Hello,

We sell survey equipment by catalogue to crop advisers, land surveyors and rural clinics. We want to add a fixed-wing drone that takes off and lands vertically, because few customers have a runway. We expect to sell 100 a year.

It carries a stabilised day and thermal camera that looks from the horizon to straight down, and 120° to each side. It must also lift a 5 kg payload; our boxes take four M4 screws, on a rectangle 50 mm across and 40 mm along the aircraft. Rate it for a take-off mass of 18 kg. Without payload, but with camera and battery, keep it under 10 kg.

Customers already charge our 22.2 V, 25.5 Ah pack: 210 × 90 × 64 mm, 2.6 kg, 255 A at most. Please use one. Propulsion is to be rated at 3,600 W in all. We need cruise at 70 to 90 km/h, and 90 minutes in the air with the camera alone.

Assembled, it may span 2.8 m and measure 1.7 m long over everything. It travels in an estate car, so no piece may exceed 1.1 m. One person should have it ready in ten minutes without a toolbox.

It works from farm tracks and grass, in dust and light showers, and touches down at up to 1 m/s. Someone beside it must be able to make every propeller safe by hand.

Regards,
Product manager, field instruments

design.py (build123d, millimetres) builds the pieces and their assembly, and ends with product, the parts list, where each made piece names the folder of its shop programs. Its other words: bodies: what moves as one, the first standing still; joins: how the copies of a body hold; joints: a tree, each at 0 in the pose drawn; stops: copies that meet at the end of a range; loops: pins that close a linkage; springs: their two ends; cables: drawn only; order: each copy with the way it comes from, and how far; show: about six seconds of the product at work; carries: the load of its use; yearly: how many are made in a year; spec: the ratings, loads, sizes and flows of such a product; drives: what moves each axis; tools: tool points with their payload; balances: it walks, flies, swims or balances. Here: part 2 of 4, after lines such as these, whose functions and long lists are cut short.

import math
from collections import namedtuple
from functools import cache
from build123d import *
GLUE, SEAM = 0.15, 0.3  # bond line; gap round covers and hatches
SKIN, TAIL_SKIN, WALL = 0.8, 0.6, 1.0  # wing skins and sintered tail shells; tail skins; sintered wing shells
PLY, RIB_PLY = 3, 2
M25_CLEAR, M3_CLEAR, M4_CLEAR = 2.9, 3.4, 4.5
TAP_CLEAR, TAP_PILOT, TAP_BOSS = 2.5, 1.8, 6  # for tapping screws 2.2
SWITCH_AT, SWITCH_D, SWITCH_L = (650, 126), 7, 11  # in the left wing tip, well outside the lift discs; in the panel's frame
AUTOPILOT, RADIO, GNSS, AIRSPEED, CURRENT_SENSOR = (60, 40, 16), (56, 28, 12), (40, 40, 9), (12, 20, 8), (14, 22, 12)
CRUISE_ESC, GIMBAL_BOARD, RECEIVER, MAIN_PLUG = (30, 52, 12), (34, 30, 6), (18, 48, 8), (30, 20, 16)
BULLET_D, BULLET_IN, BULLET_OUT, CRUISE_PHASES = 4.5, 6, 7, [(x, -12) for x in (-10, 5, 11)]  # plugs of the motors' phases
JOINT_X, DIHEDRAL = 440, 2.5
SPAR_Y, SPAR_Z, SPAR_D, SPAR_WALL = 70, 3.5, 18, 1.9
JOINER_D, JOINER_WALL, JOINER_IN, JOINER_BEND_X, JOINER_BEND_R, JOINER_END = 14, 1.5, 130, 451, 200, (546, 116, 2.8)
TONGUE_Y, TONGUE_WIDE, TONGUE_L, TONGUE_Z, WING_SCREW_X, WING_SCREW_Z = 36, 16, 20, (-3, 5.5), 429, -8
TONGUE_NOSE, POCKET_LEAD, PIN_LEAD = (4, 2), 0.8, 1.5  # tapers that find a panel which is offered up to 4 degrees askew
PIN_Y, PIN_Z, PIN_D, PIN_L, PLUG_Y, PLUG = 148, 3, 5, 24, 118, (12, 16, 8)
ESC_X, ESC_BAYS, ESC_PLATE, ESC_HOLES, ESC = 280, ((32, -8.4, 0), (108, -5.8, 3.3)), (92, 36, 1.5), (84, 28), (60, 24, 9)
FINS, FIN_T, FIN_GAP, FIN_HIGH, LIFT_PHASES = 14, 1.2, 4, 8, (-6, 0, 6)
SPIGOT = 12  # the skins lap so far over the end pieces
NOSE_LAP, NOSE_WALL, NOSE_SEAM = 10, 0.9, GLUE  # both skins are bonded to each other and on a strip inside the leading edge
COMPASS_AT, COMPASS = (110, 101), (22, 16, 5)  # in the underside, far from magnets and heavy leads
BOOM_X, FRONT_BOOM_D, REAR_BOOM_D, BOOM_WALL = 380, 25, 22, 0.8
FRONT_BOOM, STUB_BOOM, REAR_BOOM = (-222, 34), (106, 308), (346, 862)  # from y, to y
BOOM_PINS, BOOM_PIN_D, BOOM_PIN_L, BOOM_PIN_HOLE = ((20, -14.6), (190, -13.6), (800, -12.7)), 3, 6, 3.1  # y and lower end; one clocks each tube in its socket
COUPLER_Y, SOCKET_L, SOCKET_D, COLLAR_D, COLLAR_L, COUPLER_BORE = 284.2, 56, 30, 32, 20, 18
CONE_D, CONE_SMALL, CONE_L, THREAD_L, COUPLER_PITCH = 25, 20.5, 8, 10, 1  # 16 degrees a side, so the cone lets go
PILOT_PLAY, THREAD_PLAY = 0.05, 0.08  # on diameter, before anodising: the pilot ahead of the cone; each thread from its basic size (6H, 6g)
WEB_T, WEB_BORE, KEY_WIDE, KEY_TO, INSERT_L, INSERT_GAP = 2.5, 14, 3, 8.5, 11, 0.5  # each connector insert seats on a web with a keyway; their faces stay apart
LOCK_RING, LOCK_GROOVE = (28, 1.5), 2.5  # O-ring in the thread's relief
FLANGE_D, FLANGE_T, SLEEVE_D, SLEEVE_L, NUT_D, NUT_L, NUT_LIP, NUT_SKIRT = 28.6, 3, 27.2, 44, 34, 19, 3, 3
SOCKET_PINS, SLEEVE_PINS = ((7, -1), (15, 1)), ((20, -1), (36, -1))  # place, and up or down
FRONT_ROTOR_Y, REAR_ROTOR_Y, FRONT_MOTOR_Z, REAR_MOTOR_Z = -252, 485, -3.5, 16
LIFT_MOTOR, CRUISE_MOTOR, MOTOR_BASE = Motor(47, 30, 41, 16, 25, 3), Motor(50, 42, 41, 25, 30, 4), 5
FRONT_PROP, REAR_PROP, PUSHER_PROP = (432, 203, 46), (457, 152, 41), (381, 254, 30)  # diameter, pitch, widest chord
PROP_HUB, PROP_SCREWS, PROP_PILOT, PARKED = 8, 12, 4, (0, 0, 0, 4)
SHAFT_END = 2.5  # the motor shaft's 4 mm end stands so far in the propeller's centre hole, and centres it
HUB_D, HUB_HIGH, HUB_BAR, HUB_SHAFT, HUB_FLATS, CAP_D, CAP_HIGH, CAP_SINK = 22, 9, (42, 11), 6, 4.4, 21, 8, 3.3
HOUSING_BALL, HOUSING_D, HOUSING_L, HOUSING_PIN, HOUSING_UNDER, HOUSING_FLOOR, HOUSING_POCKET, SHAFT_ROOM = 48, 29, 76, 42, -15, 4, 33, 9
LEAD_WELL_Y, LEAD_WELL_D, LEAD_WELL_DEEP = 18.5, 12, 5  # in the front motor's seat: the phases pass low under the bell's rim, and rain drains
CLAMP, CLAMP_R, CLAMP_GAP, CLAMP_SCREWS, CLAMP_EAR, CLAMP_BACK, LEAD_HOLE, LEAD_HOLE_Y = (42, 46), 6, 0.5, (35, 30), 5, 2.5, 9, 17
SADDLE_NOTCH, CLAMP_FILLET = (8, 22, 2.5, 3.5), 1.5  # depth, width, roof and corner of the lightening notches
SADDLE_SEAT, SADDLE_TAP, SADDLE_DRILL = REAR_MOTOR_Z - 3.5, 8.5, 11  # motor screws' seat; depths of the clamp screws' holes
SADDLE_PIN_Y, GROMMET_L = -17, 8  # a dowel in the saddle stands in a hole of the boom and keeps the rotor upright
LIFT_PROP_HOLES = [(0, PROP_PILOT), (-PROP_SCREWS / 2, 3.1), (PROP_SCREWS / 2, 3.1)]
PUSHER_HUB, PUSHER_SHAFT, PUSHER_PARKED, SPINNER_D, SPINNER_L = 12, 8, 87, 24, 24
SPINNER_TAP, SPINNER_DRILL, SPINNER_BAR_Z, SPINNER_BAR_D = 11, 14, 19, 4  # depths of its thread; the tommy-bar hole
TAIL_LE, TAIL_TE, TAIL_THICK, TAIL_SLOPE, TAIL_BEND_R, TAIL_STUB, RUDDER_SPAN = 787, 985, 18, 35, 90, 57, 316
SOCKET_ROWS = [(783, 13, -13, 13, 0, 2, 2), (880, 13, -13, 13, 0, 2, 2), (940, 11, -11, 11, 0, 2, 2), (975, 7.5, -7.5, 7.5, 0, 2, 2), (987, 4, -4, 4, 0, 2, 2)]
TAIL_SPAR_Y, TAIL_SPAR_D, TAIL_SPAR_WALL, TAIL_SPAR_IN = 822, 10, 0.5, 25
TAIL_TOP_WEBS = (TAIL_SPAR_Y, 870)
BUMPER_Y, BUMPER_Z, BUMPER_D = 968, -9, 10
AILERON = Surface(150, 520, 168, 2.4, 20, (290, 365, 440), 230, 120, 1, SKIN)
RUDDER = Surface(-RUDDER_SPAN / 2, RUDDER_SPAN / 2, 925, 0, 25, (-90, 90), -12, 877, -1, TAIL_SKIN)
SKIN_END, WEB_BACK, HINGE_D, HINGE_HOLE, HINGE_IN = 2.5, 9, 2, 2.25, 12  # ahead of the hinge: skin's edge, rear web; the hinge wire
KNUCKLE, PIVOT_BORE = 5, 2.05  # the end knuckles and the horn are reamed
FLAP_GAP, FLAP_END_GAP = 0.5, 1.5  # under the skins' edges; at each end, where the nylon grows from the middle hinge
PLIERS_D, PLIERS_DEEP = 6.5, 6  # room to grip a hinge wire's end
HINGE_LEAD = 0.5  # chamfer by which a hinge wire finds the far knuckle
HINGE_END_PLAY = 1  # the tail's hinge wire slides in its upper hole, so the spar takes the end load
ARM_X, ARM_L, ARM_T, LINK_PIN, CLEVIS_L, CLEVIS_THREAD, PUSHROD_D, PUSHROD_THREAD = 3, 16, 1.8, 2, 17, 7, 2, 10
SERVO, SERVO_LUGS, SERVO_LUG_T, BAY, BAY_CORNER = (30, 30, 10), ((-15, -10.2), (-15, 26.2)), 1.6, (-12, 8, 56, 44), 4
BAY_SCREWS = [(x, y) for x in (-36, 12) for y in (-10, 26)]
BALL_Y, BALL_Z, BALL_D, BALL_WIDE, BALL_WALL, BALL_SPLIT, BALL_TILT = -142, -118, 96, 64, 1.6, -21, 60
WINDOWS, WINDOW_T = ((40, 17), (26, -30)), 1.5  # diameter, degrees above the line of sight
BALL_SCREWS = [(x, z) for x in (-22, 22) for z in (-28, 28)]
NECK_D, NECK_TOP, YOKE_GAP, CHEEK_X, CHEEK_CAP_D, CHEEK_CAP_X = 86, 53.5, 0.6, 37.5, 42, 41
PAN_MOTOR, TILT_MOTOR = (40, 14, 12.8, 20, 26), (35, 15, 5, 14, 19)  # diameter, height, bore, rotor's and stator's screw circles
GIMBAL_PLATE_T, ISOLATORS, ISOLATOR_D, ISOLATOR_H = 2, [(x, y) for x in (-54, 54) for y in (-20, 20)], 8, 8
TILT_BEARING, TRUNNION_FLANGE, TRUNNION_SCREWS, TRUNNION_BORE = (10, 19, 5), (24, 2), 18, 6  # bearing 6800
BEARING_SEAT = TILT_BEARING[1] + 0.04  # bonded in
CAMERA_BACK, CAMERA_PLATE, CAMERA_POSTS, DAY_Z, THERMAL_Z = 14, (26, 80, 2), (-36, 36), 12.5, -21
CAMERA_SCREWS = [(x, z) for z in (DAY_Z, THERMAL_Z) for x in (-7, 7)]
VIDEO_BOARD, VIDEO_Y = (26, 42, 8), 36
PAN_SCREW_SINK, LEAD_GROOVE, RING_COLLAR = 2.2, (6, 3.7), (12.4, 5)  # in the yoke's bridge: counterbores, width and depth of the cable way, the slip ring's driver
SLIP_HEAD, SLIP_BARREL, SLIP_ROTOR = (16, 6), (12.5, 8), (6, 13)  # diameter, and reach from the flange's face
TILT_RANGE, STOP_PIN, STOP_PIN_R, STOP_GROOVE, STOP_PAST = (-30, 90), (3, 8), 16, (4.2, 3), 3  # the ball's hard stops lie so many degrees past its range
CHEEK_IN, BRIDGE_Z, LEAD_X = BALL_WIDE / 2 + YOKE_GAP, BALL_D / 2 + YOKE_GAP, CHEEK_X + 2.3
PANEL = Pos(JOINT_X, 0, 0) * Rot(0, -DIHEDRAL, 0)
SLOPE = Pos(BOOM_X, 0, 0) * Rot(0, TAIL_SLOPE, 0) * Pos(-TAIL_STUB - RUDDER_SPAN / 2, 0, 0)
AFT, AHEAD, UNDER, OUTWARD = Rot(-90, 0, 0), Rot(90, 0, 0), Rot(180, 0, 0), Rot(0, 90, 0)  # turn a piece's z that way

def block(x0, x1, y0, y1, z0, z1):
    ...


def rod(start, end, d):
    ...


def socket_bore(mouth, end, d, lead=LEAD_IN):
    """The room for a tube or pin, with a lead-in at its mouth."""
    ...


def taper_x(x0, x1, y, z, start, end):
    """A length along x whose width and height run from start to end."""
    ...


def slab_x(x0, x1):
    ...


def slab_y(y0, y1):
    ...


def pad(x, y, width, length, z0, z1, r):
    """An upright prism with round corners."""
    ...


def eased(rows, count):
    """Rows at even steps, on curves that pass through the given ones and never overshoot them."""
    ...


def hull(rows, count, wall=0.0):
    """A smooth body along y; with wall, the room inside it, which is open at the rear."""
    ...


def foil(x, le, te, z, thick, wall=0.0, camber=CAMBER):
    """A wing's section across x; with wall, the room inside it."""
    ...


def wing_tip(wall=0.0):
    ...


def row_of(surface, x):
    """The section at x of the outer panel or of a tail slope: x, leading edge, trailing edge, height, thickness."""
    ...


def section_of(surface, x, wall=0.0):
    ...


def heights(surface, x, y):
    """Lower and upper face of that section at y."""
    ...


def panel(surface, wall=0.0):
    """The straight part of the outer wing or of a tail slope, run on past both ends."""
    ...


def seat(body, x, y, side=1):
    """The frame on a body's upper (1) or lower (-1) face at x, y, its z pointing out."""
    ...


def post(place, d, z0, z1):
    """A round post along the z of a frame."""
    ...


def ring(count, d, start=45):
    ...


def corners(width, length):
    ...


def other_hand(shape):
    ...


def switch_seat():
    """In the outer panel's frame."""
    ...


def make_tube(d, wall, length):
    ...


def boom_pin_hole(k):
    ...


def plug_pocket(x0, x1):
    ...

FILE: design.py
def make_controller_plate():
    """Closes a bay, and cools its controller: in still air, 15 W warm it by 35 K in three minutes and 65 K at most."""
    with BuildPart() as plate:
        with BuildSketch():
            RectangleRounded(*ESC_PLATE[:2], 4)
            with Locations(*corners(*ESC_HOLES)):
                Circle(TAP_CLEAR / 2, mode=Mode.SUBTRACT)
        extrude(amount=-ESC_PLATE[2])
        with BuildSketch(Plane.XY.offset(-ESC_PLATE[2])):
            with GridLocations(FIN_T + FIN_GAP, 0, FINS, 1):
                Rectangle(FIN_T, ESC_PLATE[1])
        extrude(amount=-FIN_HIGH)
    return plate.part


# ---------------------------------------------------------------- what outer panels and tail slopes share

def skin(surface, side):
    """The upper (1) or lower (-1) skin, from the nose to the hinge."""
    z0, z1 = sorted((side * NOSE_SEAM / 2, side * 30))
    with BuildPart() as half:
        add(panel(surface) & block(surface.x0 + GLUE, surface.x1 - GLUE, -50, surface.y - SKIN_END, z0, z1))
        add(panel(surface, surface.skin), mode=Mode.SUBTRACT)
        if side < 0:
            add(bay_outline(surface, SEAM), mode=Mode.SUBTRACT)
    return half.part


def nose_strip(surface):
    """Backs the skins' seam from one end piece to the other, and closes the torsion box."""
    ends = [row_of(surface, x)[:2] for x in (surface.x0 + SPIGOT + GLUE, surface.x1 - SPIGOT - GLUE)]
    with BuildPart() as strip:
        with BuildSketch():
            Polygon(*((x, le - 5) for x, le in ends), *((x, le + NOSE_LAP) for x, le in ends[::-1]), align=None)
        extrude(amount=20, both=True)
        add(panel(surface, surface.skin + 0.1), mode=Mode.INTERSECT)
        add(panel(surface, surface.skin + 0.1 + NOSE_WALL), mode=Mode.SUBTRACT)
    return strip.part


def spigot(surface, x0, x1):
    """The tongue of an end piece, on which the skins are bonded."""
    return panel(surface, surface.skin + 0.1) & block(x0, x1, -50, surface.y - WEB_BACK, -30, 30)


def spigot_room(surface, x0, x1):
    return panel(surface, surface.skin + 1.2) & block(x0, x1, -50, surface.y - WEB_BACK - 1.2, -30, 30)


def hinge_line(surface, x0, x1, d):
    return rod((x0, surface.y, surface.z), (x1, surface.y, surface.z), d)


def rib(surface, x, spar):
    """Flat in its own y and z. spar: y, z and diameter of the tube that it is threaded on."""
    _, le, *_ = row_of(surface, x + RIB_PLY / 2)
    front = surface.y - WEB_BACK - RIB_PLY
    with BuildPart() as part:
        extrude(Pos(-x, 0, 0) * Face(section_of(surface, x + RIB_PLY / 2, surface.skin + 0.1)), RIB_PLY, dir=(-1, 0, 0))
        add(slab_y(le + NOSE_LAP + GLUE, front), mode=Mode.INTERSECT)
        add(rod((-5, *spar[:2]), (5, *spar[:2]), spar[2]), mode=Mode.SUBTRACT)
        aft = spar[0] + spar[2] / 2 + 5
        low, high = heights(surface, x, front - 6)
        add(Rot(0, 90, 0) * pad(-(low + high) / 2, (aft + front - 6) / 2, high - low - 7.5, front - 6 - aft, -5, 5, 2), mode=Mode.SUBTRACT)
    return part.part


def rear_web(surface):
    """Closes the skins ahead of the hinge; centred on its own y = 0."""
    ends = [(x, heights(surface, x, surface.y - WEB_BACK)) for x in (surface.x0 + SPIGOT + GLUE, surface.x1 - SPIGOT - GLUE)]
    (x0, (low0, high0)), (x1, (low1, high1)) = ends
    inset = surface.skin + 0.06
    with BuildPart() as web:
        with BuildSketch(Plane.XZ):
            Polygon((x0, low0 + inset), (x1, low1 + inset), (x1, high1 - inset), (x0, high0 - inset), align=None)
        extrude(amount=RIB_PLY / 2, both=True)
    return web.part


def flap_section(surface, x, wall=0.0):
    """Round nose about the hinge, and flat flanks to the trailing edge."""
    under_skin = min(abs(z - surface.z) for z in heights(surface, x, surface.y - SKIN_END)) - surface.skin
    r, te = math.hypot(SKIN_END, under_skin) - FLAP_GAP, row_of(surface, x)[2]
    nose, points = Vector(x, surface.y, surface.z), []
    for side in (1, -1):
        tail = Vector(x, te, side * 0.6)
        run = tail - nose
        angle = math.atan2(run.Z, run.Y) + side * math.acos(r / run.length)
        out = Vector(0, math.cos(angle), math.sin(angle))
        start = nose + out * (r - wall)
        end = tail - out * wall
        points += [start, end + (start - end) * (0.22 if wall else 0)]
    a, b, d, c = points
    return Wire([Edge.make_line(a, b), Edge.make_line(b, c), Edge.make_line(c, d), Edge.make_three_point_arc(d, nose - Vector(0, r - wall, 0), a)])


def arm_x(surface):
    return surface.servo_x + surface.way * ARM_X


def flap(surface):
    """A hollow control surface with its horn, three hinge knuckles and a notch for the middle hinge."""
    x0, x1, mid, horn = surface.x0 + FLAP_END_GAP, surface.x1 - FLAP_END_GAP, (surface.x0 + surface.x1) / 2, arm_x(surface)
    solid = lambda a, b, wall=0.0: Solid.make_loft([flap_section(surface, x, wall) for x in (a, b)], ruled=True)
    y, z = surface.y, surface.z
    with BuildPart() as part:
        add(solid(x0, x1))
        with BuildSketch(Plane.YZ.offset(horn)):
            Polygon((y + 3, z - 3), (y - 2.9, z - ARM_L + 0.8), (y + 2, z - ARM_L - 2.2), (y + 22, z - 2.5), align=None)
            with Locations((y, z - ARM_L)):
                Circle(3.1)
                Circle(PIVOT_BORE / 2, mode=Mode.SUBTRACT)
        extrude(amount=ARM_T / 2, both=True)
        ribs = [block(horn - 1.5, horn + 1.5, y + 2, y + 24, -20, z - 2), block(mid - 4, mid + 4, y - 9, y + 6.5, -20, 20)]
        add(solid(x0 + KNUCKLE, x1 - KNUCKLE, SKIN).cut(*ribs), mode=Mode.SUBTRACT)
        add(block(mid - 1.8, mid + 1.8, y - 9, y + 4.2, -20, 20), mode=Mode.SUBTRACT)
        add([hinge_line(surface, x0 - 1, x1 + 1, PIVOT_BORE), hinge_line(surface, mid - 5, mid + 5, HINGE_HOLE)], mode=Mode.SUBTRACT)
        add([Rot(0, 90, 0) * pad(-z * 0.75, y + 10, 4.4, 10, x - KNUCKLE - 1, x + KNUCKLE + 1, 2) for x in (x0, x1)], mode=Mode.SUBTRACT)  # powder and drain holes
    return part.part


def make_hinge_lug():
    """Bonded on the rear web; its origin is on the hinge line."""
    with BuildPart() as lug:
        with BuildSketch(Plane.YZ):
            Circle(3)
            with Locations((-WEB_BACK / 2, 0)):
                Rectangle(WEB_BACK, 4)
            Circle(HINGE_HOLE / 2, mode=Mode.SUBTRACT)
        extrude(amount=1.5, both=True)
        add(block(-9, 9, -WEB_BACK, -WEB_BACK + 1.5, -4, 4))
    return lug.part


def hinge_wire(length):
    with BuildPart() as wire:
        Cylinder(HINGE_D / 2, length, align=(Align.CENTER, Align.CENTER, Align.MIN))
        chamfer(wire.edges().filter_by(GeomType.CIRCLE), HINGE_LEAD)
    return wire.part


def servo_place(surface):
    return Pos(surface.servo_x, surface.servo_y, surface.z) * Rot(0, 90 - 90 * surface.way, 0)


def bay_point(surface, x, y):
    return surface.servo_x + surface.way * x, surface.servo_y + y


def bay_outline(surface, grow):
    return pad(*bay_point(surface, *BAY[:2]), BAY[2] + 2 * grow, BAY[3] + 2 * grow, -20, surface.z - 2, BAY_CORNER + grow)


def bay_seats(surface):
    return [seat(panel(surface), *bay_point(surface, x, y), -1) for x, y in BAY_SCREWS]


def servo_frame(surface):
    """Bonded between both skins; the servo is screwed up into it, and the hatch under it."""
    x, y = bay_point(surface, *BAY[:2])
    pocket = lambda px, py, wide, long, top: pad(*bay_point(surface, px, py), wide, long, -20, top, 1)
    with BuildPart() as frame:
        add(panel(surface, surface.skin + 0.1) & pad(x, y, BAY[2] + 8, BAY[3] + 8, -20, 20, 5))
        if surface.skin < SKIN:
            add(bay_outline(surface, SEAM) - panel(surface, SKIN + 0.1), mode=Mode.SUBTRACT)  # the hatch is thicker than the skin
        bosses = [*(post(Pos(*bay_point(surface, *place)), TAP_BOSS + 1, -20, 20) for place in BAY_SCREWS), pocket(-15, 8, 12, BAY[3] + 8, 20)]
        add(pad(x, y, BAY[2] + 5.6, BAY[3] + 5.6, heights(surface, x, y + BAY[3] / 2)[0] + 2.8, 20, 3.8).cut(*bosses), mode=Mode.SUBTRACT)
        add(pocket(-15, 8, SERVO[0] + 1, SERVO[1] + 0.6, 20), mode=Mode.SUBTRACT)
        add(pocket(-15, 8, 9, 43.5, surface.z + SERVO_LUG_T / 2), mode=Mode.SUBTRACT)
        add([pocket(3, 4, 9, 23, 20), pocket(-34, 8, 14, 24, 20)], mode=Mode.SUBTRACT)  # room for the arm and the lead
        add(pocket(-42, 8, 10, 6, surface.z + 2.5) & block(-999, 999, -999, 999, surface.z - 2.5, 30), mode=Mode.SUBTRACT)
        add([post(Pos(*bay_point(surface, *lug)), TAP_PILOT, -20, 20) for lug in SERVO_LUGS], mode=Mode.SUBTRACT)
        add([post(place, TAP_PILOT, -8, 1) for place in bay_seats(surface)], mode=Mode.SUBTRACT)
    return frame.part


def servo_hatch(surface):
    with BuildPart() as hatch:
        add(panel(surface) & bay_outline(surface, 0))
        add(panel(surface, SKIN + 0.1), mode=Mode.SUBTRACT)
        add(pad(arm_x(surface), surface.servo_y, 5, 17, -20, 5, 2), mode=Mode.SUBTRACT)
        add([post(place, TAP_CLEAR, -3, 1) for place in bay_seats(surface)], mode=Mode.SUBTRACT)
    return hatch.part


def pushrod_length(surface):
    return surface.y - surface.servo_y - 2 * (CLEVIS_L - CLEVIS_THREAD)


def make_pushrod():
    """Threaded M2 at both ends; the same for wing and tail."""
    with BuildPart() as pushrod:
        Cylinder(PUSHROD_D / 2, pushrod_length(AILERON), align=(Align.CENTER, Align.CENTER, Align.MIN))
    return pushrod.part


# ---------------------------------------------------------------- outer panels

def joiner_line():
    """The panel spar's corner at the root and its end in the tip, in the aircraft's frame."""
    return Vector(JOINER_BEND_X, SPAR_Y, SPAR_Z), (PANEL * Pos(*JOINER_END)).position


def joiner_place():
    corner, end = joiner_line()
    return Plane(corner, x_dir=(end - corner).cross(Vector(1, 0, 0)), z_dir=(1, 0, 0)).location


def joiner_angle():
    corner, end = joiner_line()
    return (end - corner).get_angle(Vector(1, 0, 0))


def joiner_at(x):
    """Where the spar crosses the panel's station x, in the panel's frame."""
    corner, end = ((PANEL.inverse() * Pos(p)).position for p in joiner_line())
    return corner + (end - corner) * ((x - corner.X) / (end.X - corner.X))


def make_panel_spar():
    """Its straight end plugs into the centre spar; one bend gives it the panel's sweep and dihedral."""
    corner, end = joiner_line()
    with BuildPart() as spar:
        with BuildLine() as path:
            FilletPolyline((0, 0, -JOINER_IN), (0, 0, 0), (Rot(-joiner_angle(), 0, 0) * Pos(0, 0, (end - corner).length)).position, radius=JOINER_BEND_R)
        with BuildSketch(Plane.XY.offset(-JOINER_IN)):
            Circle(JOINER_D / 2)
            Circle(JOINER_D / 2 - JOINER_WALL, mode=Mode.SUBTRACT)
        sweep(path=path.line)
    return spar.part


def compass_seat():
    return PANEL * seat(panel(AILERON), *COMPASS_AT, -1)


@cache
def make_panel_root_left():
    """The panel inboard of the aileron; carries the tongue, the incidence pin, the servo plug, a compass and the hinge wire. In the aircraft's frame."""
    x0 = AILERON.x0
    along = Pos(joiner_at(0)) * Rot(0, 0, math.degrees(math.atan((joiner_at(x0).Y - joiner_at(0).Y) / x0)))
    sleeve, web = rod(joiner_at(-5), joiner_at(x0 + SPIGOT + 1), JOINER_D + 3), along * block(-5, x0 + SPIGOT + 3, -0.7, 0.7, -20, 20)
    kept = [PANEL * sleeve, PANEL * web, rod((JOINT_X, PIN_Y, PIN_Z), (JOINT_X + 13, PIN_Y, PIN_Z), PIN_D + 4),
            block(JOINT_X, JOINT_X + PLUG[0], PLUG_Y - 10, PLUG_Y + 10, -20, 30), PANEL * hinge_line(AILERON, x0 - 8, x0, 6),
            PANEL * hinge_line(AILERON, -5, PLIERS_DEEP + 3, PLIERS_D + 2), compass_seat() * pad(0, 0, COMPASS[0] + 3, COMPASS[1] + 3, -COMPASS[2] - 1.2, 3, 3)]
    (nose, bevel), tip, high = TONGUE_NOSE, JOINT_X - TONGUE_L, TONGUE_Z[1] - TONGUE_Z[0]
    with BuildPart() as root:
        add((PANEL * (panel(AILERON) & slab_x(-5, x0))) & slab_x(JOINT_X, 700))
        add(PANEL * spigot(AILERON, x0 - 1, x0 + SPIGOT))
        add(((PANEL * (panel(AILERON, WALL) & slab_x(0, x0 - 2))) & slab_x(JOINT_X + 3, 700)).cut(*kept), mode=Mode.SUBTRACT)
        add((PANEL * spigot_room(AILERON, x0 - 3, x0 + SPIGOT + 1)).cut(*kept), mode=Mode.SUBTRACT)
        add(block(tip + nose, JOINT_X + 1, TONGUE_Y - TONGUE_WIDE / 2, TONGUE_Y + TONGUE_WIDE / 2, *TONGUE_Z))
        add(taper_x(tip, tip + nose, TONGUE_Y, sum(TONGUE_Z) / 2, (TONGUE_WIDE - 2 * bevel, high - 2 * bevel), (TONGUE_WIDE, high)))
        add(post(Pos(WING_SCREW_X, TONGUE_Y), 5, -10, 10), mode=Mode.SUBTRACT)  # heat-set insert M4
        add(PANEL * rod(joiner_at(-5), joiner_at(x0 + SPIGOT + 2), JOINER_D + 2 * GLUE), mode=Mode.SUBTRACT)
        add(rod((JOINT_X - 1, SPAR_Y, SPAR_Z), (JOINER_BEND_X + 8, SPAR_Y, SPAR_Z), JOINER_D + 0.6), mode=Mode.SUBTRACT)  # room for the bend
        add(rod((JOINT_X - 1, PIN_Y, PIN_Z), (JOINT_X + PIN_L / 2 - 1, PIN_Y, PIN_Z), PIN_D + 0.1), mode=Mode.SUBTRACT)
        add([plug_pocket(JOINT_X - 1, JOINT_X + PLUG[0] + 1), PANEL * hinge_line(AILERON, -5, x0 + 1, HINGE_D + 0.15)], mode=Mode.SUBTRACT)
        add(PANEL * hinge_line(AILERON, -5, PLIERS_DEEP, PLIERS_D), mode=Mode.SUBTRACT)
        add([compass_seat() * pad(0, 0, COMPASS[0] + 0.6, COMPASS[1] + 0.6, -COMPASS[2], 2, 2.3), post(compass_seat(), 8, -COMPASS[2] - 2, 0)], mode=Mode.SUBTRACT)
    return root.part


@cache
def wing_tip_shell():
    x1 = AILERON.x1
    kept = [rod(joiner_at(x1 - SPIGOT - 1), joiner_at(JOINER_END[0] + 3), JOINER_D + 4), hinge_line(AILERON, x1, x1 + HINGE_IN + 2, 6),
            block(x1, 700, JOINER_END[1] + 18, JOINER_END[1] + 19, -20, 30)]
    with BuildPart() as tip:
        add(wing_tip())
        add(spigot(AILERON, x1 - SPIGOT, x1 + 1))
        add((wing_tip(WALL) & slab_x(x1 + 2, 900)).cut(*kept), mode=Mode.SUBTRACT)
        add(spigot_room(AILERON, x1 - SPIGOT - 1, x1 + 3).cut(*kept), mode=Mode.SUBTRACT)
        add(socket_bore(joiner_at(x1 - SPIGOT), joiner_at(JOINER_END[0] + 0.5), JOINER_D + 2 * GLUE), mode=Mode.SUBTRACT)
        add(hinge_line(AILERON, x1 - 1, x1 + HINGE_IN, HINGE_D + 0.15), mode=Mode.SUBTRACT)
    return tip.part


def make_wing_tip_left():
    """With a boss and a hole for the arming switch."""
    with BuildPart() as tip:
        add(wing_tip_shell())
        add(post(switch_seat(), SWITCH_D + 5, -6, -0.5))
        add(post(switch_seat(), SWITCH_D + 2 * GLUE, -7, 1), mode=Mode.SUBTRACT)
    return tip.part


def wing_rib(k):
    x = AILERON.ribs[k]
    return rib(AILERON, x, (joiner_at(x).Y, joiner_at(x).Z, JOINER_D + 0.35))


def make_inner_rib():
    return wing_rib(0)


def make_middle_rib():
    return wing_rib(1)


def make_outer_rib():
    return wing_rib(2)


def make_wing_web():
    return rear_web(AILERON)


def make_wing_hinge_wire():
    return hinge_wire(AILERON.x1 + HINGE_IN - 0.5)


@cache
def make_upper_wing_skin_left():
    return skin(AILERON, 1)


@cache
def make_lower_wing_skin_left():
    return skin(AILERON, -1)


@cache
def make_wing_nose_strip_left():
    return nose_strip(AILERON)


@cache
def make_aileron_left():
    return flap(AILERON)


@cache
def make_wing_servo_frame_left():
    return servo_frame(AILERON)


@cache
def make_wing_servo_hatch_left():
    return servo_hatch(AILERON)


def make_upper_wing_skin_right():
    return other_hand(make_upper_wing_skin_left())


def make_lower_wing_skin_right():
    return other_hand(make_lower_wing_skin_left())


def make_wing_nose_strip_right():
    return other_hand(make_wing_nose_strip_left())


def make_aileron_right():
    return other_hand(make_aileron_left())


def make_wing_servo_frame_right():
    return other_hand(make_wing_servo_frame_left())


def make_wing_servo_hatch_right():
    return other_hand(make_wing_servo_hatch_left())


def make_panel_root_right():
    return other_hand(make_panel_root_left())


def make_wing_tip_right():
    return other_hand(wing_tip_shell())


# ---------------------------------------------------------------- tail

def tail_spar_line(x0, x1, d):
    return rod((x0, TAIL_SPAR_Y, 0), (x1, TAIL_SPAR_Y, 0), d)


def tail_spar_socket(mouth, end):
    return socket_bore((mouth, TAIL_SPAR_Y, 0), (end, TAIL_SPAR_Y, 0), TAIL_SPAR_D + 2 * GLUE)


@cache
def make_tail_socket_left():
    """Takes the boom's end and the foot of a slope; in the slope's frame."""
    x1 = RUDDER.x1
    boom = x1 + TAIL_STUB
    on_boom = lambda y0, y1, d: rod((boom, y0, 0), (boom, y1, 0), d)
    bumper = SLOPE.inverse() * Pos(BOOM_X, BUMPER_Y, BUMPER_Z)
    kept = [tail_spar_line(x1 - SPIGOT - 1, boom, TAIL_SPAR_D + 3), block(x1 - SPIGOT - 1, boom, TAIL_SPAR_Y - 1, TAIL_SPAR_Y + 1, -20, 20),
            hinge_line(RUDDER, x1, x1 + 8, 6), on_boom(700, 1000, REAR_BOOM_D + 3)]
    with BuildPart() as socket:
        add(Pos(boom, 0, 0) * hull(SOCKET_ROWS, 14))
        add([panel(RUDDER) & slab_x(x1, boom), post(bumper, BUMPER_D, 0, 6)])
        add(spigot(RUDDER, x1 - SPIGOT, x1 + 1))
        add((panel(RUDDER, SKIN) & slab_x(x1 + 2, boom)).cut(*kept), mode=Mode.SUBTRACT)
        add(spigot_room(RUDDER, x1 - SPIGOT - 1, x1 + 3).cut(*kept), mode=Mode.SUBTRACT)
        add([socket_bore((boom, SOCKET_ROWS[0][0], 0), (boom, REAR_BOOM[1], 0), REAR_BOOM_D + 2 * GLUE), on_boom(REAR_BOOM[1] - 1, REAR_BOOM[1] + 3, REAR_BOOM_D - 2)], mode=Mode.SUBTRACT)
        add(Pos(boom, 0, 0) * (hull(SOCKET_ROWS, 14, 1.2) & slab_y(REAR_BOOM[1] + 2, BUMPER_Y - 8)), mode=Mode.SUBTRACT)
        add(Rot(0, 90, 0) * pad(0, 878, 9, 26, boom - 16, boom, 3), mode=Mode.SUBTRACT)  # way for the servo lead
        add(tail_spar_socket(x1 - SPIGOT, x1 + TAIL_SPAR_IN + 0.5), mode=Mode.SUBTRACT)
        add([hinge_line(RUDDER, x1 - 1, boom, HINGE_D + 0.15), hinge_line(RUDDER, boom, boom + 20, PLIERS_D), post(bumper, 4.1, -1, 6.5)], mode=Mode.SUBTRACT)
        add(SLOPE.inverse() * boom_pin_hole(2), mode=Mode.SUBTRACT)
    return socket.part


def make_tail_top():
    """The bend that joins both slopes. In the aircraft's frame."""
    slope, x0 = math.radians(TAIL_SLOPE), RUDDER.x0
    bend_end = TAIL_STUB + RUDDER.x1 - BOOM_X / math.cos(slope) + TAIL_BEND_R * math.tan(slope)
    centre = Axis((0, 0, BOOM_X * math.tan(slope) - TAIL_BEND_R / math.cos(slope)), (0, -1, 0))
    arch = lambda wall: Solid.revolve(SLOPE * Face(section_of(RUDDER, bend_end, wall)), 2 * TAIL_SLOPE, centre)
    straight = lambda wall, x: Solid.extrude(Face(section_of(RUDDER, bend_end, wall)), (x - bend_end, 0, 0))
    kept = [tail_spar_line(bend_end + 1, x0 + SPIGOT + 1, TAIL_SPAR_D + 3), block(bend_end - 1, x0 + SPIGOT + 1, TAIL_SPAR_Y - 1, TAIL_SPAR_Y + 1, -20, 20),
            hinge_line(RUDDER, x0 - HINGE_IN - 2, x0, 6)]
    with BuildPart() as end:
        add(straight(0, x0))
        add(spigot(RUDDER, x0 - 1, x0 + SPIGOT))
        add(straight(SKIN, x0 - 2).cut(*kept), mode=Mode.SUBTRACT)
        add(spigot_room(RUDDER, x0 - 3, x0 + SPIGOT + 1).cut(*kept), mode=Mode.SUBTRACT)
        add(tail_spar_socket(x0 + SPIGOT, x0 - TAIL_SPAR_IN - 0.5), mode=Mode.SUBTRACT)
        add(hinge_line(RUDDER, x0 - HINGE_IN, x0 + 1, HINGE_D + 0.15), mode=Mode.SUBTRACT)
    with BuildPart() as top:
        add(arch(0))
        add(arch(SKIN).cut(*[slab_y(y - 0.6, y + 0.6) for y in TAIL_TOP_WEBS]), mode=Mode.SUBTRACT)
        add([SLOPE * end.part, other_hand(SLOPE * end.part)])
    return top.part


def make_upper_tail_skin():
    return skin(RUDDER, 1)


def make_lower_tail_skin():
    return skin(RUDDER, -1)


def make_tail_nose_strip():
    return nose_strip(RUDDER)


def make_tail_spar():
    return make_tube(TAIL_SPAR_D, TAIL_SPAR_WALL, RUDDER_SPAN + 2 * TAIL_SPAR_IN)


def make_tail_rib():
    return rib(RUDDER, 0, (TAIL_SPAR_Y, 0, TAIL_SPAR_D + 0.2))


def make_tail_web():
    return rear_web(RUDDER)


def make_tail_hinge_wire():
    return hinge_wire(RUDDER_SPAN + HINGE_IN - HINGE_END_PLAY + TAIL_STUB + 10)


@cache
def make_ruddervator_left():
    return flap(RUDDER)


@cache
def make_tail_servo_frame_left():
    return servo_frame(RUDDER)


@cache
def make_tail_servo_hatch_left():
    return servo_hatch(RUDDER)


def make_ruddervator_right():
    return other_hand(make_ruddervator_left())


def make_tail_servo_frame_right():
    return other_hand(make_tail_servo_frame_left())


def make_tail_servo_hatch_right():
    return other_hand(make_tail_servo_hatch_left())


def make_tail_socket_right():
    return other_hand(make_tail_socket_left())


# ---------------------------------------------------------------- booms and couplers

def turned(profile):
    """A piece of revolution about z, from its corners (radius, z)."""
    with BuildPart() as part:
        with BuildSketch(Plane.XZ):
            Polygon(*profile, align=None)
        revolve(axis=Axis.Z)
    return part.part


def cross_hole(z, side, d):
    """Through one wall of a piece that lies along a boom: its -y is up."""
    return rod((0, 0, z), (0, -side * 20, z), d)


def housing_pin_z():
    return FRONT_ROTOR_Y + HOUSING_PIN - FRONT_BOOM[0]


def clocking_hole(k, ends):
    return BOOM_PINS[k][0] - ends[0], -1, BOOM_PIN_HOLE


def make_front_boom():
    with BuildPart() as boom:
        add(make_tube(FRONT_BOOM_D, BOOM_WALL, FRONT_BOOM[1] - FRONT_BOOM[0]))
        add([cross_hole(*clocking_hole(0, FRONT_BOOM)), rod((-20, 0, housing_pin_z()), (20, 0, housing_pin_z()), BOOM_PIN_HOLE)], mode=Mode.SUBTRACT)
    return boom.part


def stub_holes():
    return [*((COUPLER_Y + z - STUB_BOOM[0], side, BOOM_PIN_HOLE) for z, side in SOCKET_PINS), clocking_hole(1, STUB_BOOM)]


def rear_boom_holes():
    start = COUPLER_Y + SOCKET_L + SEAM - REAR_BOOM[0]
    rotor = REAR_ROTOR_Y - REAR_BOOM[0]
    return [*((start + z, side, 2.6) for z, side in SLEEVE_PINS), (rotor + SADDLE_PIN_Y, 1, BOOM_PIN_HOLE), (rotor + LEAD_HOLE_Y, 1, LEAD_HOLE), clocking_hole(2, REAR_BOOM)]


def drilled_boom(ends, holes):
    with BuildPart() as boom:
        add(make_tube(REAR_BOOM_D, BOOM_WALL, ends[1] - ends[0]))
        add([cross_hole(*hole) for hole in holes], mode=Mode.SUBTRACT)
    return boom.part


def make_boom_stub():
    return drilled_boom(STUB_BOOM, stub_holes())


def make_rear_boom():
    return drilled_boom(REAR_BOOM, rear_boom_holes())


def web_faces():
    """The seats of the two connector inserts, each in its own coupler half."""
    in_socket = STUB_BOOM[1] - COUPLER_Y + WEB_T
    return in_socket, in_socket + 2 * INSERT_L + INSERT_GAP - SOCKET_L - SEAM


def keyway(z0, z1):
    return block(0, KEY_TO, -KEY_WIDE / 2, KEY_WIDE / 2, z0, z1)


def coupler_socket_outline():
    """Outside and inside, each from the fairing's end to the threaded end."""
    collar, body, tube, thread = COLLAR_D / 2, SOCKET_D / 2, REAR_BOOM_D / 2 + 0.1, SOCKET_L - THREAD_L
    seat_z, groove = STUB_BOOM[1] - COUPLER_Y, LOCK_RING[0] / 2
    outside = [(collar - 0.5, 0), (collar, 0.5), (collar, COLLAR_L), (body, COLLAR_L + 1), (body, thread - LOCK_GROOVE), (groove, thread - LOCK_GROOVE), (groove, thread),
               (body, thread), (body, SOCKET_L - 0.8), (body - 0.8, SOCKET_L)]
    inside = [(tube + 0.4, 0), (tube, 0.4), (tube, seat_z), (WEB_BORE / 2, seat_z), (WEB_BORE / 2, web_faces()[0]), (CONE_SMALL / 2, web_faces()[0]),
              (CONE_SMALL / 2, SOCKET_L - CONE_L), (CONE_D / 2, SOCKET_L)]
    return outside, inside


def make_coupler_socket():
    """Bonded and pinned on the stub; a female cone behind the pilot's bore, and M30 x 1 outside."""
    outside, inside = coupler_socket_outline()
    with BuildPart() as socket:
        add(turned(outside + inside[::-1]))
        add(keyway(0, SOCKET_L), mode=Mode.SUBTRACT)
        add([cross_hole(z, side, 3) for z, side in SOCKET_PINS], mode=Mode.SUBTRACT)  # M3
    return socket.part


def coupler_plug_outline():
    """Outside and inside, each from the pilot's tip; z = 0 is the flange's face."""
    flare, pilot = (CONE_D - CONE_SMALL) / 2 / CONE_L, (CONE_SMALL - PILOT_PLAY) / 2
    cone = CONE_D / 2 + flare * SEAM - 0.01
    tip, tube, seat_z = web_faces()[0] + 0.5 - SOCKET_L - SEAM, REAR_BOOM_D / 2 + 0.1, REAR_BOOM[0] - COUPLER_Y - SOCKET_L - SEAM
    outside = [(pilot - 0.5, tip), (pilot, tip + 1.5), (pilot, (pilot - cone) / flare), (cone, 0), (FLANGE_D / 2, 0), (FLANGE_D / 2, FLANGE_T), (SLEEVE_D / 2, FLANGE_T),
               (SLEEVE_D / 2, SLEEVE_L - 3), (SLEEVE_D / 2 - 1.2, SLEEVE_L)]
    inside = [(COUPLER_BORE / 2 + 0.3, tip), (COUPLER_BORE / 2, tip + 0.6), (COUPLER_BORE / 2, web_faces()[1]), (WEB_BORE / 2, web_faces()[1]), (WEB_BORE / 2, seat_z),
              (tube, seat_z), (tube, SLEEVE_L - 0.4), (tube + 0.4, SLEEVE_L)]
    return outside, inside


def make_coupler_plug():
    """Bonded and pinned on the rear boom; the nut draws its cone home, and cone and pilot take the boom's bending between them."""
    outside, inside = coupler_plug_outline()
    with BuildPart() as plug:
        add(turned(outside + inside[::-1]))
        add(keyway(-SOCKET_L, SLEEVE_L), mode=Mode.SUBTRACT)
        add([cross_hole(z, side, 2.5) for z, side in SLEEVE_PINS], mode=Mode.SUBTRACT)  # M2.5
    return plug.part


def coupler_nut_outline():
    """Outside and inside, each from the open end; z = 0 is the face that bears on the flange."""
    r, mouth, thread = NUT_D / 2, NUT_LIP - NUT_L, SOCKET_D / 2
    outside = [(r - 0.6, mouth), (r, mouth + 0.6), (r, NUT_LIP - 1.5), (r - 1.5, NUT_LIP)]
    inside = [(thread + 0.7, mouth), (thread + 0.3, mouth + 0.7), (thread + 0.3, mouth + NUT_SKIRT), (thread, mouth + NUT_SKIRT + 0.3), (thread, -3),
              (thread + 0.2, -3), (thread + 0.2, 0), (SLEEVE_D / 2 + 0.1, 0), (SLEEVE_D / 2 + 0.1, NUT_LIP)]
    return outside, inside


def make_coupler_nut():
    """Knurled, M30 x 1; its skirt squeezes the O-ring by an eighth, which keeps it from shaking loose."""
    outside, inside = coupler_nut_outline()
    return turned(outside + inside[::-1])


# ---------------------------------------------------------------- lift drives

def motor_screws(motor=LIFT_MOTOR):
    return ring(4, motor.circle)


def housing_outline():
    """As turned: the sleeve from its mouth to the ball, and the bore from its mouth to its floor."""
    ball, r, tube, tube_end = HOUSING_BALL / 2, HOUSING_D / 2, FRONT_BOOM_D / 2 + 0.1, FRONT_BOOM[0] - FRONT_ROTOR_Y
    outside = [(r - 0.6, HOUSING_L), (r, HOUSING_L - 1.5), (r, math.sqrt(ball ** 2 - r ** 2))]
    inside = [(tube + 0.4, HOUSING_L), (tube, HOUSING_L - 0.4), (tube, tube_end)]
    return outside, inside

def make_front_motor_housing():
    """A sleeve that is bonded and pinned on the boom's end, and a ball that is milled to a dish for the motor. It lies along the boom, its -y up, from where the rotor's axis crosses."""
    (outside, inside), ball = housing_outline(), HOUSING_BALL / 2
    tube_end = inside[-1][1]
    with BuildPart() as housing:
        with BuildSketch(Plane.XZ):
            with BuildLine():
                Polyline((0, -ball), (0, tube_end), *inside[::-1], *outside)
                ThreePointArc(outside[-1], (ball, 0), (0, -ball))
            make_face()
        revolve(axis=Axis.Z)
        add([post(AHEAD, HOUSING_BALL + 2, FRONT_MOTOR_Z, 30), post(AHEAD, HOUSING_BALL + 2, -30, HOUSING_UNDER)], mode=Mode.SUBTRACT)
        add([post(AHEAD, HOUSING_POCKET, -30, FRONT_MOTOR_Z - HOUSING_FLOOR), post(AHEAD, SHAFT_ROOM, -30, 0)], mode=Mode.SUBTRACT)
        add([post(AHEAD * Pos(x, y), M3_CLEAR, -30, 0) for x, y in motor_screws()], mode=Mode.SUBTRACT)
        add(post(AHEAD * Pos(0, LEAD_WELL_Y), LEAD_WELL_D, FRONT_MOTOR_Z - LEAD_WELL_DEEP, 0), mode=Mode.SUBTRACT)
        add(post(Pos(0, -FRONT_MOTOR_Z), LEAD_HOLE, tube_end - GROMMET_L, tube_end), mode=Mode.SUBTRACT)  # level with the motor's seat
        add(rod((-20, 0, HOUSING_PIN), (20, 0, HOUSING_PIN), 3), mode=Mode.SUBTRACT)  # M3
    return housing.part


def make_rear_motor_saddle():
    """Upper half of the clamp. Its origin is where rotor and boom axes cross."""
    deep, wide, roof, corner = SADDLE_NOTCH
    with BuildPart() as saddle:
        add(pad(0, 0, *CLAMP, CLAMP_GAP, REAR_MOTOR_Z, CLAMP_R))
        add(rod((0, -30, 0), (0, 30, 0), REAR_BOOM_D), mode=Mode.SUBTRACT)
        add([pad(side * CLAMP[0] / 2, 0, 2 * deep, wide, 0, REAR_MOTOR_Z - roof, corner) for side in (-1, 1)], mode=Mode.SUBTRACT)
        add([post(Pos(0, y), d, 0, 20) for y, d in ((0, LEAD_HOLE), (LEAD_HOLE_Y, LEAD_HOLE), (SADDLE_PIN_Y, BOOM_PIN_D))], mode=Mode.SUBTRACT)
        add([post(Pos(x, y), d, 0, top) for x, y in motor_screws() for d, top in ((M3_CLEAR, 20), (6, SADDLE_SEAT))], mode=Mode.SUBTRACT)
        add([post(Pos(x, y), d, 0, CLAMP_GAP + deep) for x, y in corners(*CLAMP_SCREWS) for d, deep in ((3, SADDLE_TAP), (2.5, SADDLE_DRILL))], mode=Mode.SUBTRACT)  # M3
    return saddle.part


def make_rear_motor_strap():
    """Lower half of the clamp: a round back between two ears."""
    with BuildPart() as strap:
        with BuildSketch(Plane.XZ) as section:
            Circle(REAR_BOOM_D / 2 + CLAMP_BACK)
            with Locations((0, -CLAMP_GAP - CLAMP_EAR / 2)):
                Rectangle(CLAMP[0] + 2, CLAMP_EAR)
            fillet([v for v in section.vertices() if v.Y < -CLAMP_EAR and abs(v.X) < CLAMP[0] / 2], CLAMP_FILLET)
            Circle(REAR_BOOM_D / 2, mode=Mode.SUBTRACT)
        extrude(amount=CLAMP[1], both=True)
        add(pad(0, 0, *CLAMP, -20, -CLAMP_GAP, CLAMP_R), mode=Mode.INTERSECT)
        add([post(Pos(x, y), M3_CLEAR, -20, 0) for x, y in corners(*CLAMP_SCREWS)], mode=Mode.SUBTRACT)
    return strap.part


def hub_plan():
    with BuildSketch() as plan:
        Circle(HUB_D / 2)
        RectangleRounded(*HUB_BAR, 1.5)
        fillet([v for v in plan.vertices() if abs(v.X) < HUB_D / 2 and abs(v.Y) > 1], 4.5)
    return plan.sketch


def make_propeller_hub():
    """Two screws in its cross bar sit in the flats of the motor's shaft, and carry torque and thrust."""
    with BuildPart() as hub:
        with BuildSketch():
            add(hub_plan())
            Circle(HUB_SHAFT / 2, mode=Mode.SUBTRACT)
            with Locations((0, -PROP_SCREWS / 2), (0, PROP_SCREWS / 2)):
                Circle(1.5, mode=Mode.SUBTRACT)  # M3
        extrude(amount=HUB_HIGH)
        add([rod((side * start, 0, HUB_HIGH / 2), (side * 25, 0, HUB_HIGH / 2), d) for side in (-1, 1) for start, d in ((0, 3), (HUB_D / 2, 3.2))], mode=Mode.SUBTRACT)  # M3
    return hub.part


def hub_cap_outline():
    pilot = PROP_PILOT / 2 - 0.03
    return [(pilot - 0.4, -5), (pilot, -4.6), (pilot, 0), (CAP_D / 2, 0), (CAP_D / 2, CAP_HIGH - 3), (CAP_D / 2 - 1, CAP_HIGH)]


def make_hub_cap():
    """Its pilot centres it on the propeller."""
    with BuildPart() as cap:
        add(turned([(0, -5), *hub_cap_outline(), (0, CAP_HIGH)]))
        with Locations((0, -PROP_SCREWS / 2, CAP_HIGH), (0, PROP_SCREWS / 2, CAP_HIGH)):
            CounterBoreHole(M3_CLEAR / 2, 3, CAP_SINK, CAP_HIGH)
    return cap.part


def spinner_outline():
    return [(SPINNER_D / 2, 0), (SPINNER_D / 2, 5), (3, SPINNER_L)]


def make_spinner_nut():
    """M8; tightened by a bar through its nose."""
    base, shoulder, tip = spinner_outline()
    with BuildPart() as spinner:
        with BuildSketch(Plane.XZ):
            with BuildLine():
                Polyline(tip, (0, SPINNER_L), (0, SPINNER_DRILL + 2), (3.4, SPINNER_DRILL), (3.4, SPINNER_TAP), (PUSHER_SHAFT / 2, SPINNER_TAP), (PUSHER_SHAFT / 2, 0), base, shoulder)
                TangentArc(shoulder, tip, tangent=(0, 1))
            make_face()
        revolve(axis=Axis.Z)
        add(rod((-15, 0, SPINNER_BAR_Z), (15, 0, SPINNER_BAR_Z), SPINNER_BAR_D), mode=Mode.SUBTRACT)
    return spinner.part


# ---------------------------------------------------------------- ball camera

def sphere(r):
    """With its poles on the tilt axis."""
    return OUTWARD * Rot(0, 0, 45) * Solid.make_sphere(r)


def make_gimbal_plate():
    """Carries the pan motor on four isolators."""
    with BuildPart() as plate:
        with BuildSketch() as plan:
            Circle(PAN_MOTOR[0] / 2 + 1)
            for x, y in ISOLATORS[:2]:
                SlotCenterToCenter(2 * math.hypot(x, y), 10, rotation=math.degrees(math.atan(y / x)))
            Circle(8.5, mode=Mode.SUBTRACT)  # the slip ring's flange passes, so the turret comes off whole
            with Locations(*ISOLATORS):
                Circle(M3_CLEAR / 2, mode=Mode.SUBTRACT)
            with Locations(*ring(4, PAN_MOTOR[4])):
                Circle(M25_CLEAR / 2, mode=Mode.SUBTRACT)
        extrude(amount=GIMBAL_PLATE_T)
    return plate.part


def make_yoke():
    """Two cheeks of the ball's own sphere under a round neck. Its origin is the ball's centre."""
    half, floor = LEAD_GROOVE[0] / 2, NECK_TOP - LEAD_GROOVE[1]
    with BuildPart() as yoke:
        add(Solid.make_sphere(BALL_D / 2))
        add(turned([(0, 10), (NECK_D / 2, 10), (NECK_D / 2, NECK_TOP - 1), (NECK_D / 2 - 1, NECK_TOP), (0, NECK_TOP)]))
        add(block(-CHEEK_IN, CHEEK_IN, -60, 60, -60, BRIDGE_Z), mode=Mode.SUBTRACT)
        for side in (Pos(), Rot(0, 0, 180)):
            add([post(side * OUTWARD, CHEEK_CAP_D - 3, CHEEK_X, 60), post(side * OUTWARD, CHEEK_CAP_D + 0.2, CHEEK_CAP_X, 60)], mode=Mode.SUBTRACT)
            add([side * block(x, LEAD_X + 1.2, -half, half, z, 60) for x, z in ((0, floor), (CHEEK_IN + 1.5, NECK_TOP - 8), (LEAD_X - 1.6, 15))], mode=Mode.SUBTRACT)  # cable way
        add([block(*sorted((side * CHEEK_CAP_X - side, side * 50)), -2.5, 2.5, -CHEEK_CAP_D / 2 - 1.5, -CHEEK_CAP_D / 2 + 2) for side in (-1, 1)], mode=Mode.SUBTRACT)  # to lever the caps off
        add(Pos(0, 0, NECK_TOP) * disc(*RING_COLLAR, SLIP_ROTOR[0] + 0.3))  # centres the pan motor, and turns the slip ring's rotor above the cable way
        add([post(Pos(x, y), d, 40, top) for x, y in ring(4, PAN_MOTOR[3]) for d, top in ((M25_CLEAR, 60), (5.2, BRIDGE_Z + PAN_SCREW_SINK))], mode=Mode.SUBTRACT)
        add(post(OUTWARD * Pos(STOP_PIN_R, 0), STOP_PIN[0] + 0.1, -40, -30), mode=Mode.SUBTRACT)
        add([post(OUTWARD, 6, 30, 40), *(post(OUTWARD * Pos(x, y), M25_CLEAR, 30, 40) for x, y in ring(4, TILT_MOTOR[4]))], mode=Mode.SUBTRACT)
        add([post(OUTWARD, TILT_BEARING[0] + 2.2, -40, -30), *(post(OUTWARD * Pos(x, y), TAP_PILOT, -40, -30) for x, y in ring(2, TRUNNION_SCREWS, 90))], mode=Mode.SUBTRACT)
    return yoke.part


def make_cheek_cap():
    with BuildPart() as cap:
        add(Solid.make_sphere(BALL_D / 2))
        add(post(Pos(), CHEEK_CAP_D, CHEEK_CAP_X, 60), mode=Mode.INTERSECT)
        add(Solid.make_sphere(BALL_D / 2 - 1.2) & post(Pos(), CHEEK_CAP_D - 3, 0, 60), mode=Mode.SUBTRACT)
    return cap.part


def ball_half(y0, y1, kept):
    """The ball between two planes across its line of sight, hollow but for what is kept."""
    half = BALL_WIDE / 2
    room = (sphere(BALL_D / 2 - BALL_WALL) & slab_x(BALL_WALL - half, half - BALL_WALL)).cut(*kept)
    return (sphere(BALL_D / 2) & block(-half, half, y0, y1, -60, 60)) - room


def stop_groove():
    """The yoke's stop pin runs in it, and meets its ends."""
    up, down = TILT_RANGE
    with BuildPart() as groove:
        with BuildSketch(Plane.YZ.offset(-BALL_WIDE / 2 - 1)):
            with BuildLine() as path:
                CenterArc((0, 0), STOP_PIN_R, -90 - down - STOP_PAST, down - up + 2 * STOP_PAST)
            SlotArc(path.edge(), STOP_GROOVE[0])
        extrude(amount=STOP_GROOVE[1] + 1)
    return groove.part


def make_ball_body():
    """Looks along -y. The tilt motor lies in its left side, the idler bearing and the stop's groove in its right."""
    half, motor_x = BALL_WIDE / 2, CHEEK_IN - TILT_MOTOR[1]
    kept = [post(OUTWARD, TILT_MOTOR[0] + 4.5, motor_x - 2, 40), post(OUTWARD, TILT_BEARING[1] + 6, -40, TILT_BEARING[2] + 2 - half),
            post(OUTWARD, 2 * (STOP_PIN_R + BALL_WALL) + STOP_GROOVE[0], -40, STOP_GROOVE[1] + BALL_WALL - half),
            *(block(x - 1, x + 1, VIDEO_Y, 50, -16, 16) for x in (-8, 8)),  # bearers of the video board
            *(rod((0, CAMERA_BACK + CAMERA_PLATE[2], z), (0, 50, z), TAP_BOSS) for z in CAMERA_POSTS),
            *(block(*sorted((x - math.copysign(3, x), math.copysign(40, x))), BALL_SPLIT - 1, BALL_SPLIT + 8, z - 3, z + 3) for x, z in BALL_SCREWS)]
    with BuildPart() as body:
        add(ball_half(BALL_SPLIT, 60, kept))
        add([post(OUTWARD, TILT_MOTOR[0] + 1.5, motor_x, 40), *(post(OUTWARD * Pos(x, y), M25_CLEAR, 10, 20) for x, y in ring(4, TILT_MOTOR[3]))], mode=Mode.SUBTRACT)
        add([socket_bore((-half, 0, 0), (TILT_BEARING[2] - half, 0, 0), BEARING_SEAT), post(OUTWARD, TILT_BEARING[1] - 1.5, -40, -20), stop_groove()], mode=Mode.SUBTRACT)
        add([rod((0, CAMERA_BACK, z), (0, CAMERA_BACK + 8, z), TAP_PILOT) for z in CAMERA_POSTS], mode=Mode.SUBTRACT)
        add([rod((x, BALL_SPLIT - 1, z), (x, BALL_SPLIT + 9, z), TAP_PILOT) for x, z in BALL_SCREWS], mode=Mode.SUBTRACT)
    return body.part


def window_place(k):
    """On the flat that the window lies flush with, z pointing out."""
    d, rise = WINDOWS[k]
    return Rot(90 - rise, 0, 0) * Pos(0, 0, math.sqrt((BALL_D / 2) ** 2 - (d / 2 + 1.6) ** 2))


def make_ball_front():
    kept = [*(post(window_place(k), d + 5, -WINDOW_T - 1.5, 9) for k, (d, _) in enumerate(WINDOWS)), *(rod((x, -50, z), (x, BALL_SPLIT + 1, z), 7) for x, z in BALL_SCREWS)]
    with BuildPart() as front:
        add(ball_half(-60, BALL_SPLIT, kept))
        for k, (d, _) in enumerate(WINDOWS):
            add([post(window_place(k), d + 8, 0, 9), post(window_place(k), d + 0.3, -WINDOW_T, 1), post(window_place(k), d - 5, -5, 1)], mode=Mode.SUBTRACT)
        add([rod((x, -50, z), (x, y, z), d) for x, z in BALL_SCREWS for y, d in ((BALL_SPLIT + 1, TAP_CLEAR), (BALL_SPLIT - 4, 4.6))], mode=Mode.SUBTRACT)
    return front.part


def trunnion_outline():
    """From the flange's back to the tip; z = 0 is the face that lies on the cheek."""
    seat_r, shoulder = TILT_BEARING[0] / 2 - 0.01, CHEEK_X - BALL_WIDE / 2
    return [(TRUNNION_FLANGE[0] / 2, -TRUNNION_FLANGE[1]), (TRUNNION_FLANGE[0] / 2, 0), (seat_r + 1, 0), (seat_r + 1, shoulder), (seat_r, shoulder),
            (seat_r, shoulder + TILT_BEARING[2]), (seat_r - 0.5, shoulder + TILT_BEARING[2] + 0.5)]


def make_trunnion():
    """Hollow, for the cameras' cable; carries the inner ring of the 6800 bearing."""
    outline = trunnion_outline()
    with BuildPart() as trunnion:
        add(turned([*outline, (TRUNNION_BORE / 2, outline[-1][1]), (TRUNNION_BORE / 2, outline[0][1])]))
        add([post(Pos(x, y), TAP_CLEAR, -3, 1) for x, y in ring(2, TRUNNION_SCREWS, 90)], mode=Mode.SUBTRACT)
    return trunnion.part


def make_camera_plate():
    """Its y is the ball's z."""
    with BuildPart() as plate:
        with BuildSketch():
            RectangleRounded(*CAMERA_PLATE[:2], 5)
            with Locations(*CAMERA_SCREWS):
                Circle(M25_CLEAR / 2, mode=Mode.SUBTRACT)
            with Locations(*[(0, z) for z in CAMERA_POSTS]):
                Circle(TAP_CLEAR / 2, mode=Mode.SUBTRACT)
        extrude(amount=-CAMERA_PLATE[2])
    return plate.part


# ---------------------------------------------------------------- bought units

def outrunner_base(motor):
    with BuildPart() as base:
        with BuildSketch():
            Circle(motor.d / 2 - 3)
            with Locations(*ring(4, motor.d - 5, 0)):
                Circle(8, mode=Mode.SUBTRACT)  # open between the four arms
            with Locations(*motor_screws(motor)):
                Circle(motor.screw / 2, mode=Mode.SUBTRACT)
        extrude(amount=MOTOR_BASE)
        add(post(Pos(), 17, 0, motor.high - 4))  # bearing tube
        add(post(Pos(), 8.2, 0, motor.high), mode=Mode.SUBTRACT)
    return base.part


def outrunner_windings(motor):
    middle = (MOTOR_BASE + motor.high - 3) / 2
    with BuildPart() as stator:
        with Locations((0, 0, middle)):
            Cylinder(motor.stator / 2, motor.stack)
            Cylinder(motor.stator / 2 - 1, motor.high - MOTOR_BASE - 4.5)  # the coils stand out above and below
            Cylinder(8.5, motor.high, mode=Mode.SUBTRACT)
            with PolarLocations(motor.stator * 0.42, 12, 15):
                Box(motor.stator * 0.3, 1.6, motor.high, mode=Mode.SUBTRACT)
    return stator.part


def outrunner_bell(motor, shaft):
    """Magnet ring, spoked top, and the shaft in its two bearings."""
    r, gap, top = motor.d / 2, motor.stator / 2 + 0.3, motor.high
    with BuildPart() as bell:
        add(turned([(0, 0.5), (4, 0.5), (4, top - 3), (gap, top - 3), (gap, MOTOR_BASE + 0.5), (r, MOTOR_BASE + 0.5), (r, top - 3), (r - 2, top - 1), (12, top - 1), (12, top), (0, top)]))
        with Locations((0, 0, top - 2)):
            with PolarLocations((12 + gap) / 2, 6):
                Cylinder((gap - 12) / 2 - 0.7, 3, mode=Mode.SUBTRACT)
        add(shaft)
    return bell.part


def make_lift_motor_base():
    return outrunner_base(LIFT_MOTOR)


def make_lift_motor_windings():
    return outrunner_windings(LIFT_MOTOR)


def make_lift_motor_bell():
    z = LIFT_MOTOR.high
    flats = [block(*sorted((side * HUB_FLATS / 2, side * 5)), -5, 5, z + HUB_HIGH / 2 - 1.7, z + HUB_HIGH / 2 + 1.7) for side in (-1, 1)]
    seat, pilot, shoulder, end = (HUB_SHAFT - 0.03) / 2, (PROP_PILOT - 0.03) / 2, z + HUB_HIGH - 0.5, z + HUB_HIGH + SHAFT_END
    shaft = turned([(0, z - 1), (seat, z - 1), (seat, shoulder), (pilot, shoulder), (pilot, end - 0.4), (pilot - 0.4, end), (0, end)])
    return outrunner_bell(LIFT_MOTOR, shaft.cut(*flats))


def make_cruise_motor_base():
    return outrunner_base(CRUISE_MOTOR)


def make_cruise_motor_windings():
    return outrunner_windings(CRUISE_MOTOR)


def make_cruise_motor_bell():
    return outrunner_bell(CRUISE_MOTOR, post(Pos(), PUSHER_SHAFT, CRUISE_MOTOR.high - 1, CRUISE_MOTOR.high + PUSHER_HUB + 9))


def propeller(size, hand, hub, holes):
    """Two twisted blades along y that push air toward -z; hand 1 turns anticlockwise seen from +z."""
    diameter, pitch, widest = size
    sections = []
    for share, chord, thick in eased([(0.045, 0.32, 5), (0.13, 0.5, 4.5), (0.3, 1, 4.2), (0.6, 0.84, 3), (0.9, 0.55, 1.8), (1, 0.3, 1.2)], 13):
        r, width = share * diameter / 2, max(chord * widest, 12)
        twist = min(math.degrees(math.atan(pitch / (math.tau * r))), 150 * (share - 0.045))
        sections.append(Pos(0, r, hub / 2) * Rot(0, twist, 0) * Rot(0, 0, -90) * foil(0, -0.4 * width, 0.6 * width, -0.4, thick, camber=0.03))
    blade = Solid.make_loft(sections)
    blade = blade if hand > 0 else other_hand(blade)
    with BuildPart() as prop:
        add([post(Pos(), 27, 0, hub), blade, Rot(0, 0, 180) * blade])
        add([post(Pos(0, y), d, -1, hub + 1) for y, d in holes], mode=Mode.SUBTRACT)
    return prop.part


def make_front_propeller_left():
    return propeller(FRONT_PROP, -1, PROP_HUB, LIFT_PROP_HOLES)


def make_front_propeller_right():
    return propeller(FRONT_PROP, 1, PROP_HUB, LIFT_PROP_HOLES)


def make_rear_propeller_left():
    return propeller(REAR_PROP, 1, PROP_HUB, LIFT_PROP_HOLES)


def make_rear_propeller_right():
    return propeller(REAR_PROP, -1, PROP_HUB, LIFT_PROP_HOLES)


def make_pusher_propeller():
    return propeller(PUSHER_PROP, -1, PUSHER_HUB, [(0, PUSHER_SHAFT + 0.05)])


def case(width, length, high, r=2, holes=()):
    """A boxed unit that stands on z = 0; holes: x, y, diameter and depth from its underside."""
    with BuildPart() as unit:
        add(pad(0, 0, width, length, 0, high, r))
        chamfer(unit.edges().group_by(Axis.Z)[-1], min(r / 2, 1.5))
        for x, y, d, deep in holes:
            add(post(Pos(x, y), d, 0, deep), mode=Mode.SUBTRACT)
    return unit.part


def finned(width, length, high, span, rows):
    """A boxed unit with cooling fins across its top; rows: the y of each groove."""
    with BuildPart() as unit:
        add(case(width, length, high))
        with Locations(*[(0, y, high) for y in rows]):
            Box(span, 1.8, 6, mode=Mode.SUBTRACT)
    return unit.part


def cruise_phase_places():
    return [Pos(x, y, CRUISE_ESC[2]) for x, y in CRUISE_PHASES]


def lift_phase_places():
    return [Pos(ESC[0] / 2, y, ESC[2] / 2) * OUTWARD for y in LIFT_PHASES]


def controller(body, phases):
    """With a socket for each of the motor's phases."""
    with BuildPart() as unit:
        add(body)
        add([post(place, BULLET_D - 1, -BULLET_IN, 1) for place in phases], mode=Mode.SUBTRACT)
    return unit.part


def make_lift_controller():
    return controller(case(*ESC), lift_phase_places())


def make_cruise_controller():
    return controller(finned(*CRUISE_ESC, CRUISE_ESC[0], range(-4, 24, 3)), cruise_phase_places())


def make_phase_plug():
    pin = BULLET_D / 2 - 0.48
    return turned([(0, 0.5 - BULLET_IN), (pin, 0.5 - BULLET_IN), (pin, 0), (BULLET_D / 2, 0), (BULLET_D / 2, BULLET_OUT), (0, BULLET_OUT)])


def make_radio():
    return finned(*RADIO, RADIO[0], range(-9, 10, 3))


def make_autopilot():
    """Its sockets stand in a row along each side."""
    width, length, high = AUTOPILOT
    with BuildPart() as unit:
        add(case(width - 6, length, high, 3))
        with Locations((0, 0, high / 2)):
            with GridLocations(width - 5, length / 4 - 0.3, 2, 4):
                Box(5, length / 4 - 1.1, high - 2)
    return unit.part


def power_socket(size):
    """Its mouth looks along -y."""
    width, length, high = size
    with BuildPart() as socket:
        add(case(*size))
        add(block(2 - width / 2, width / 2 - 2, -length / 2, 0, 1.5, high - 1.5), mode=Mode.SUBTRACT)
    return socket.part
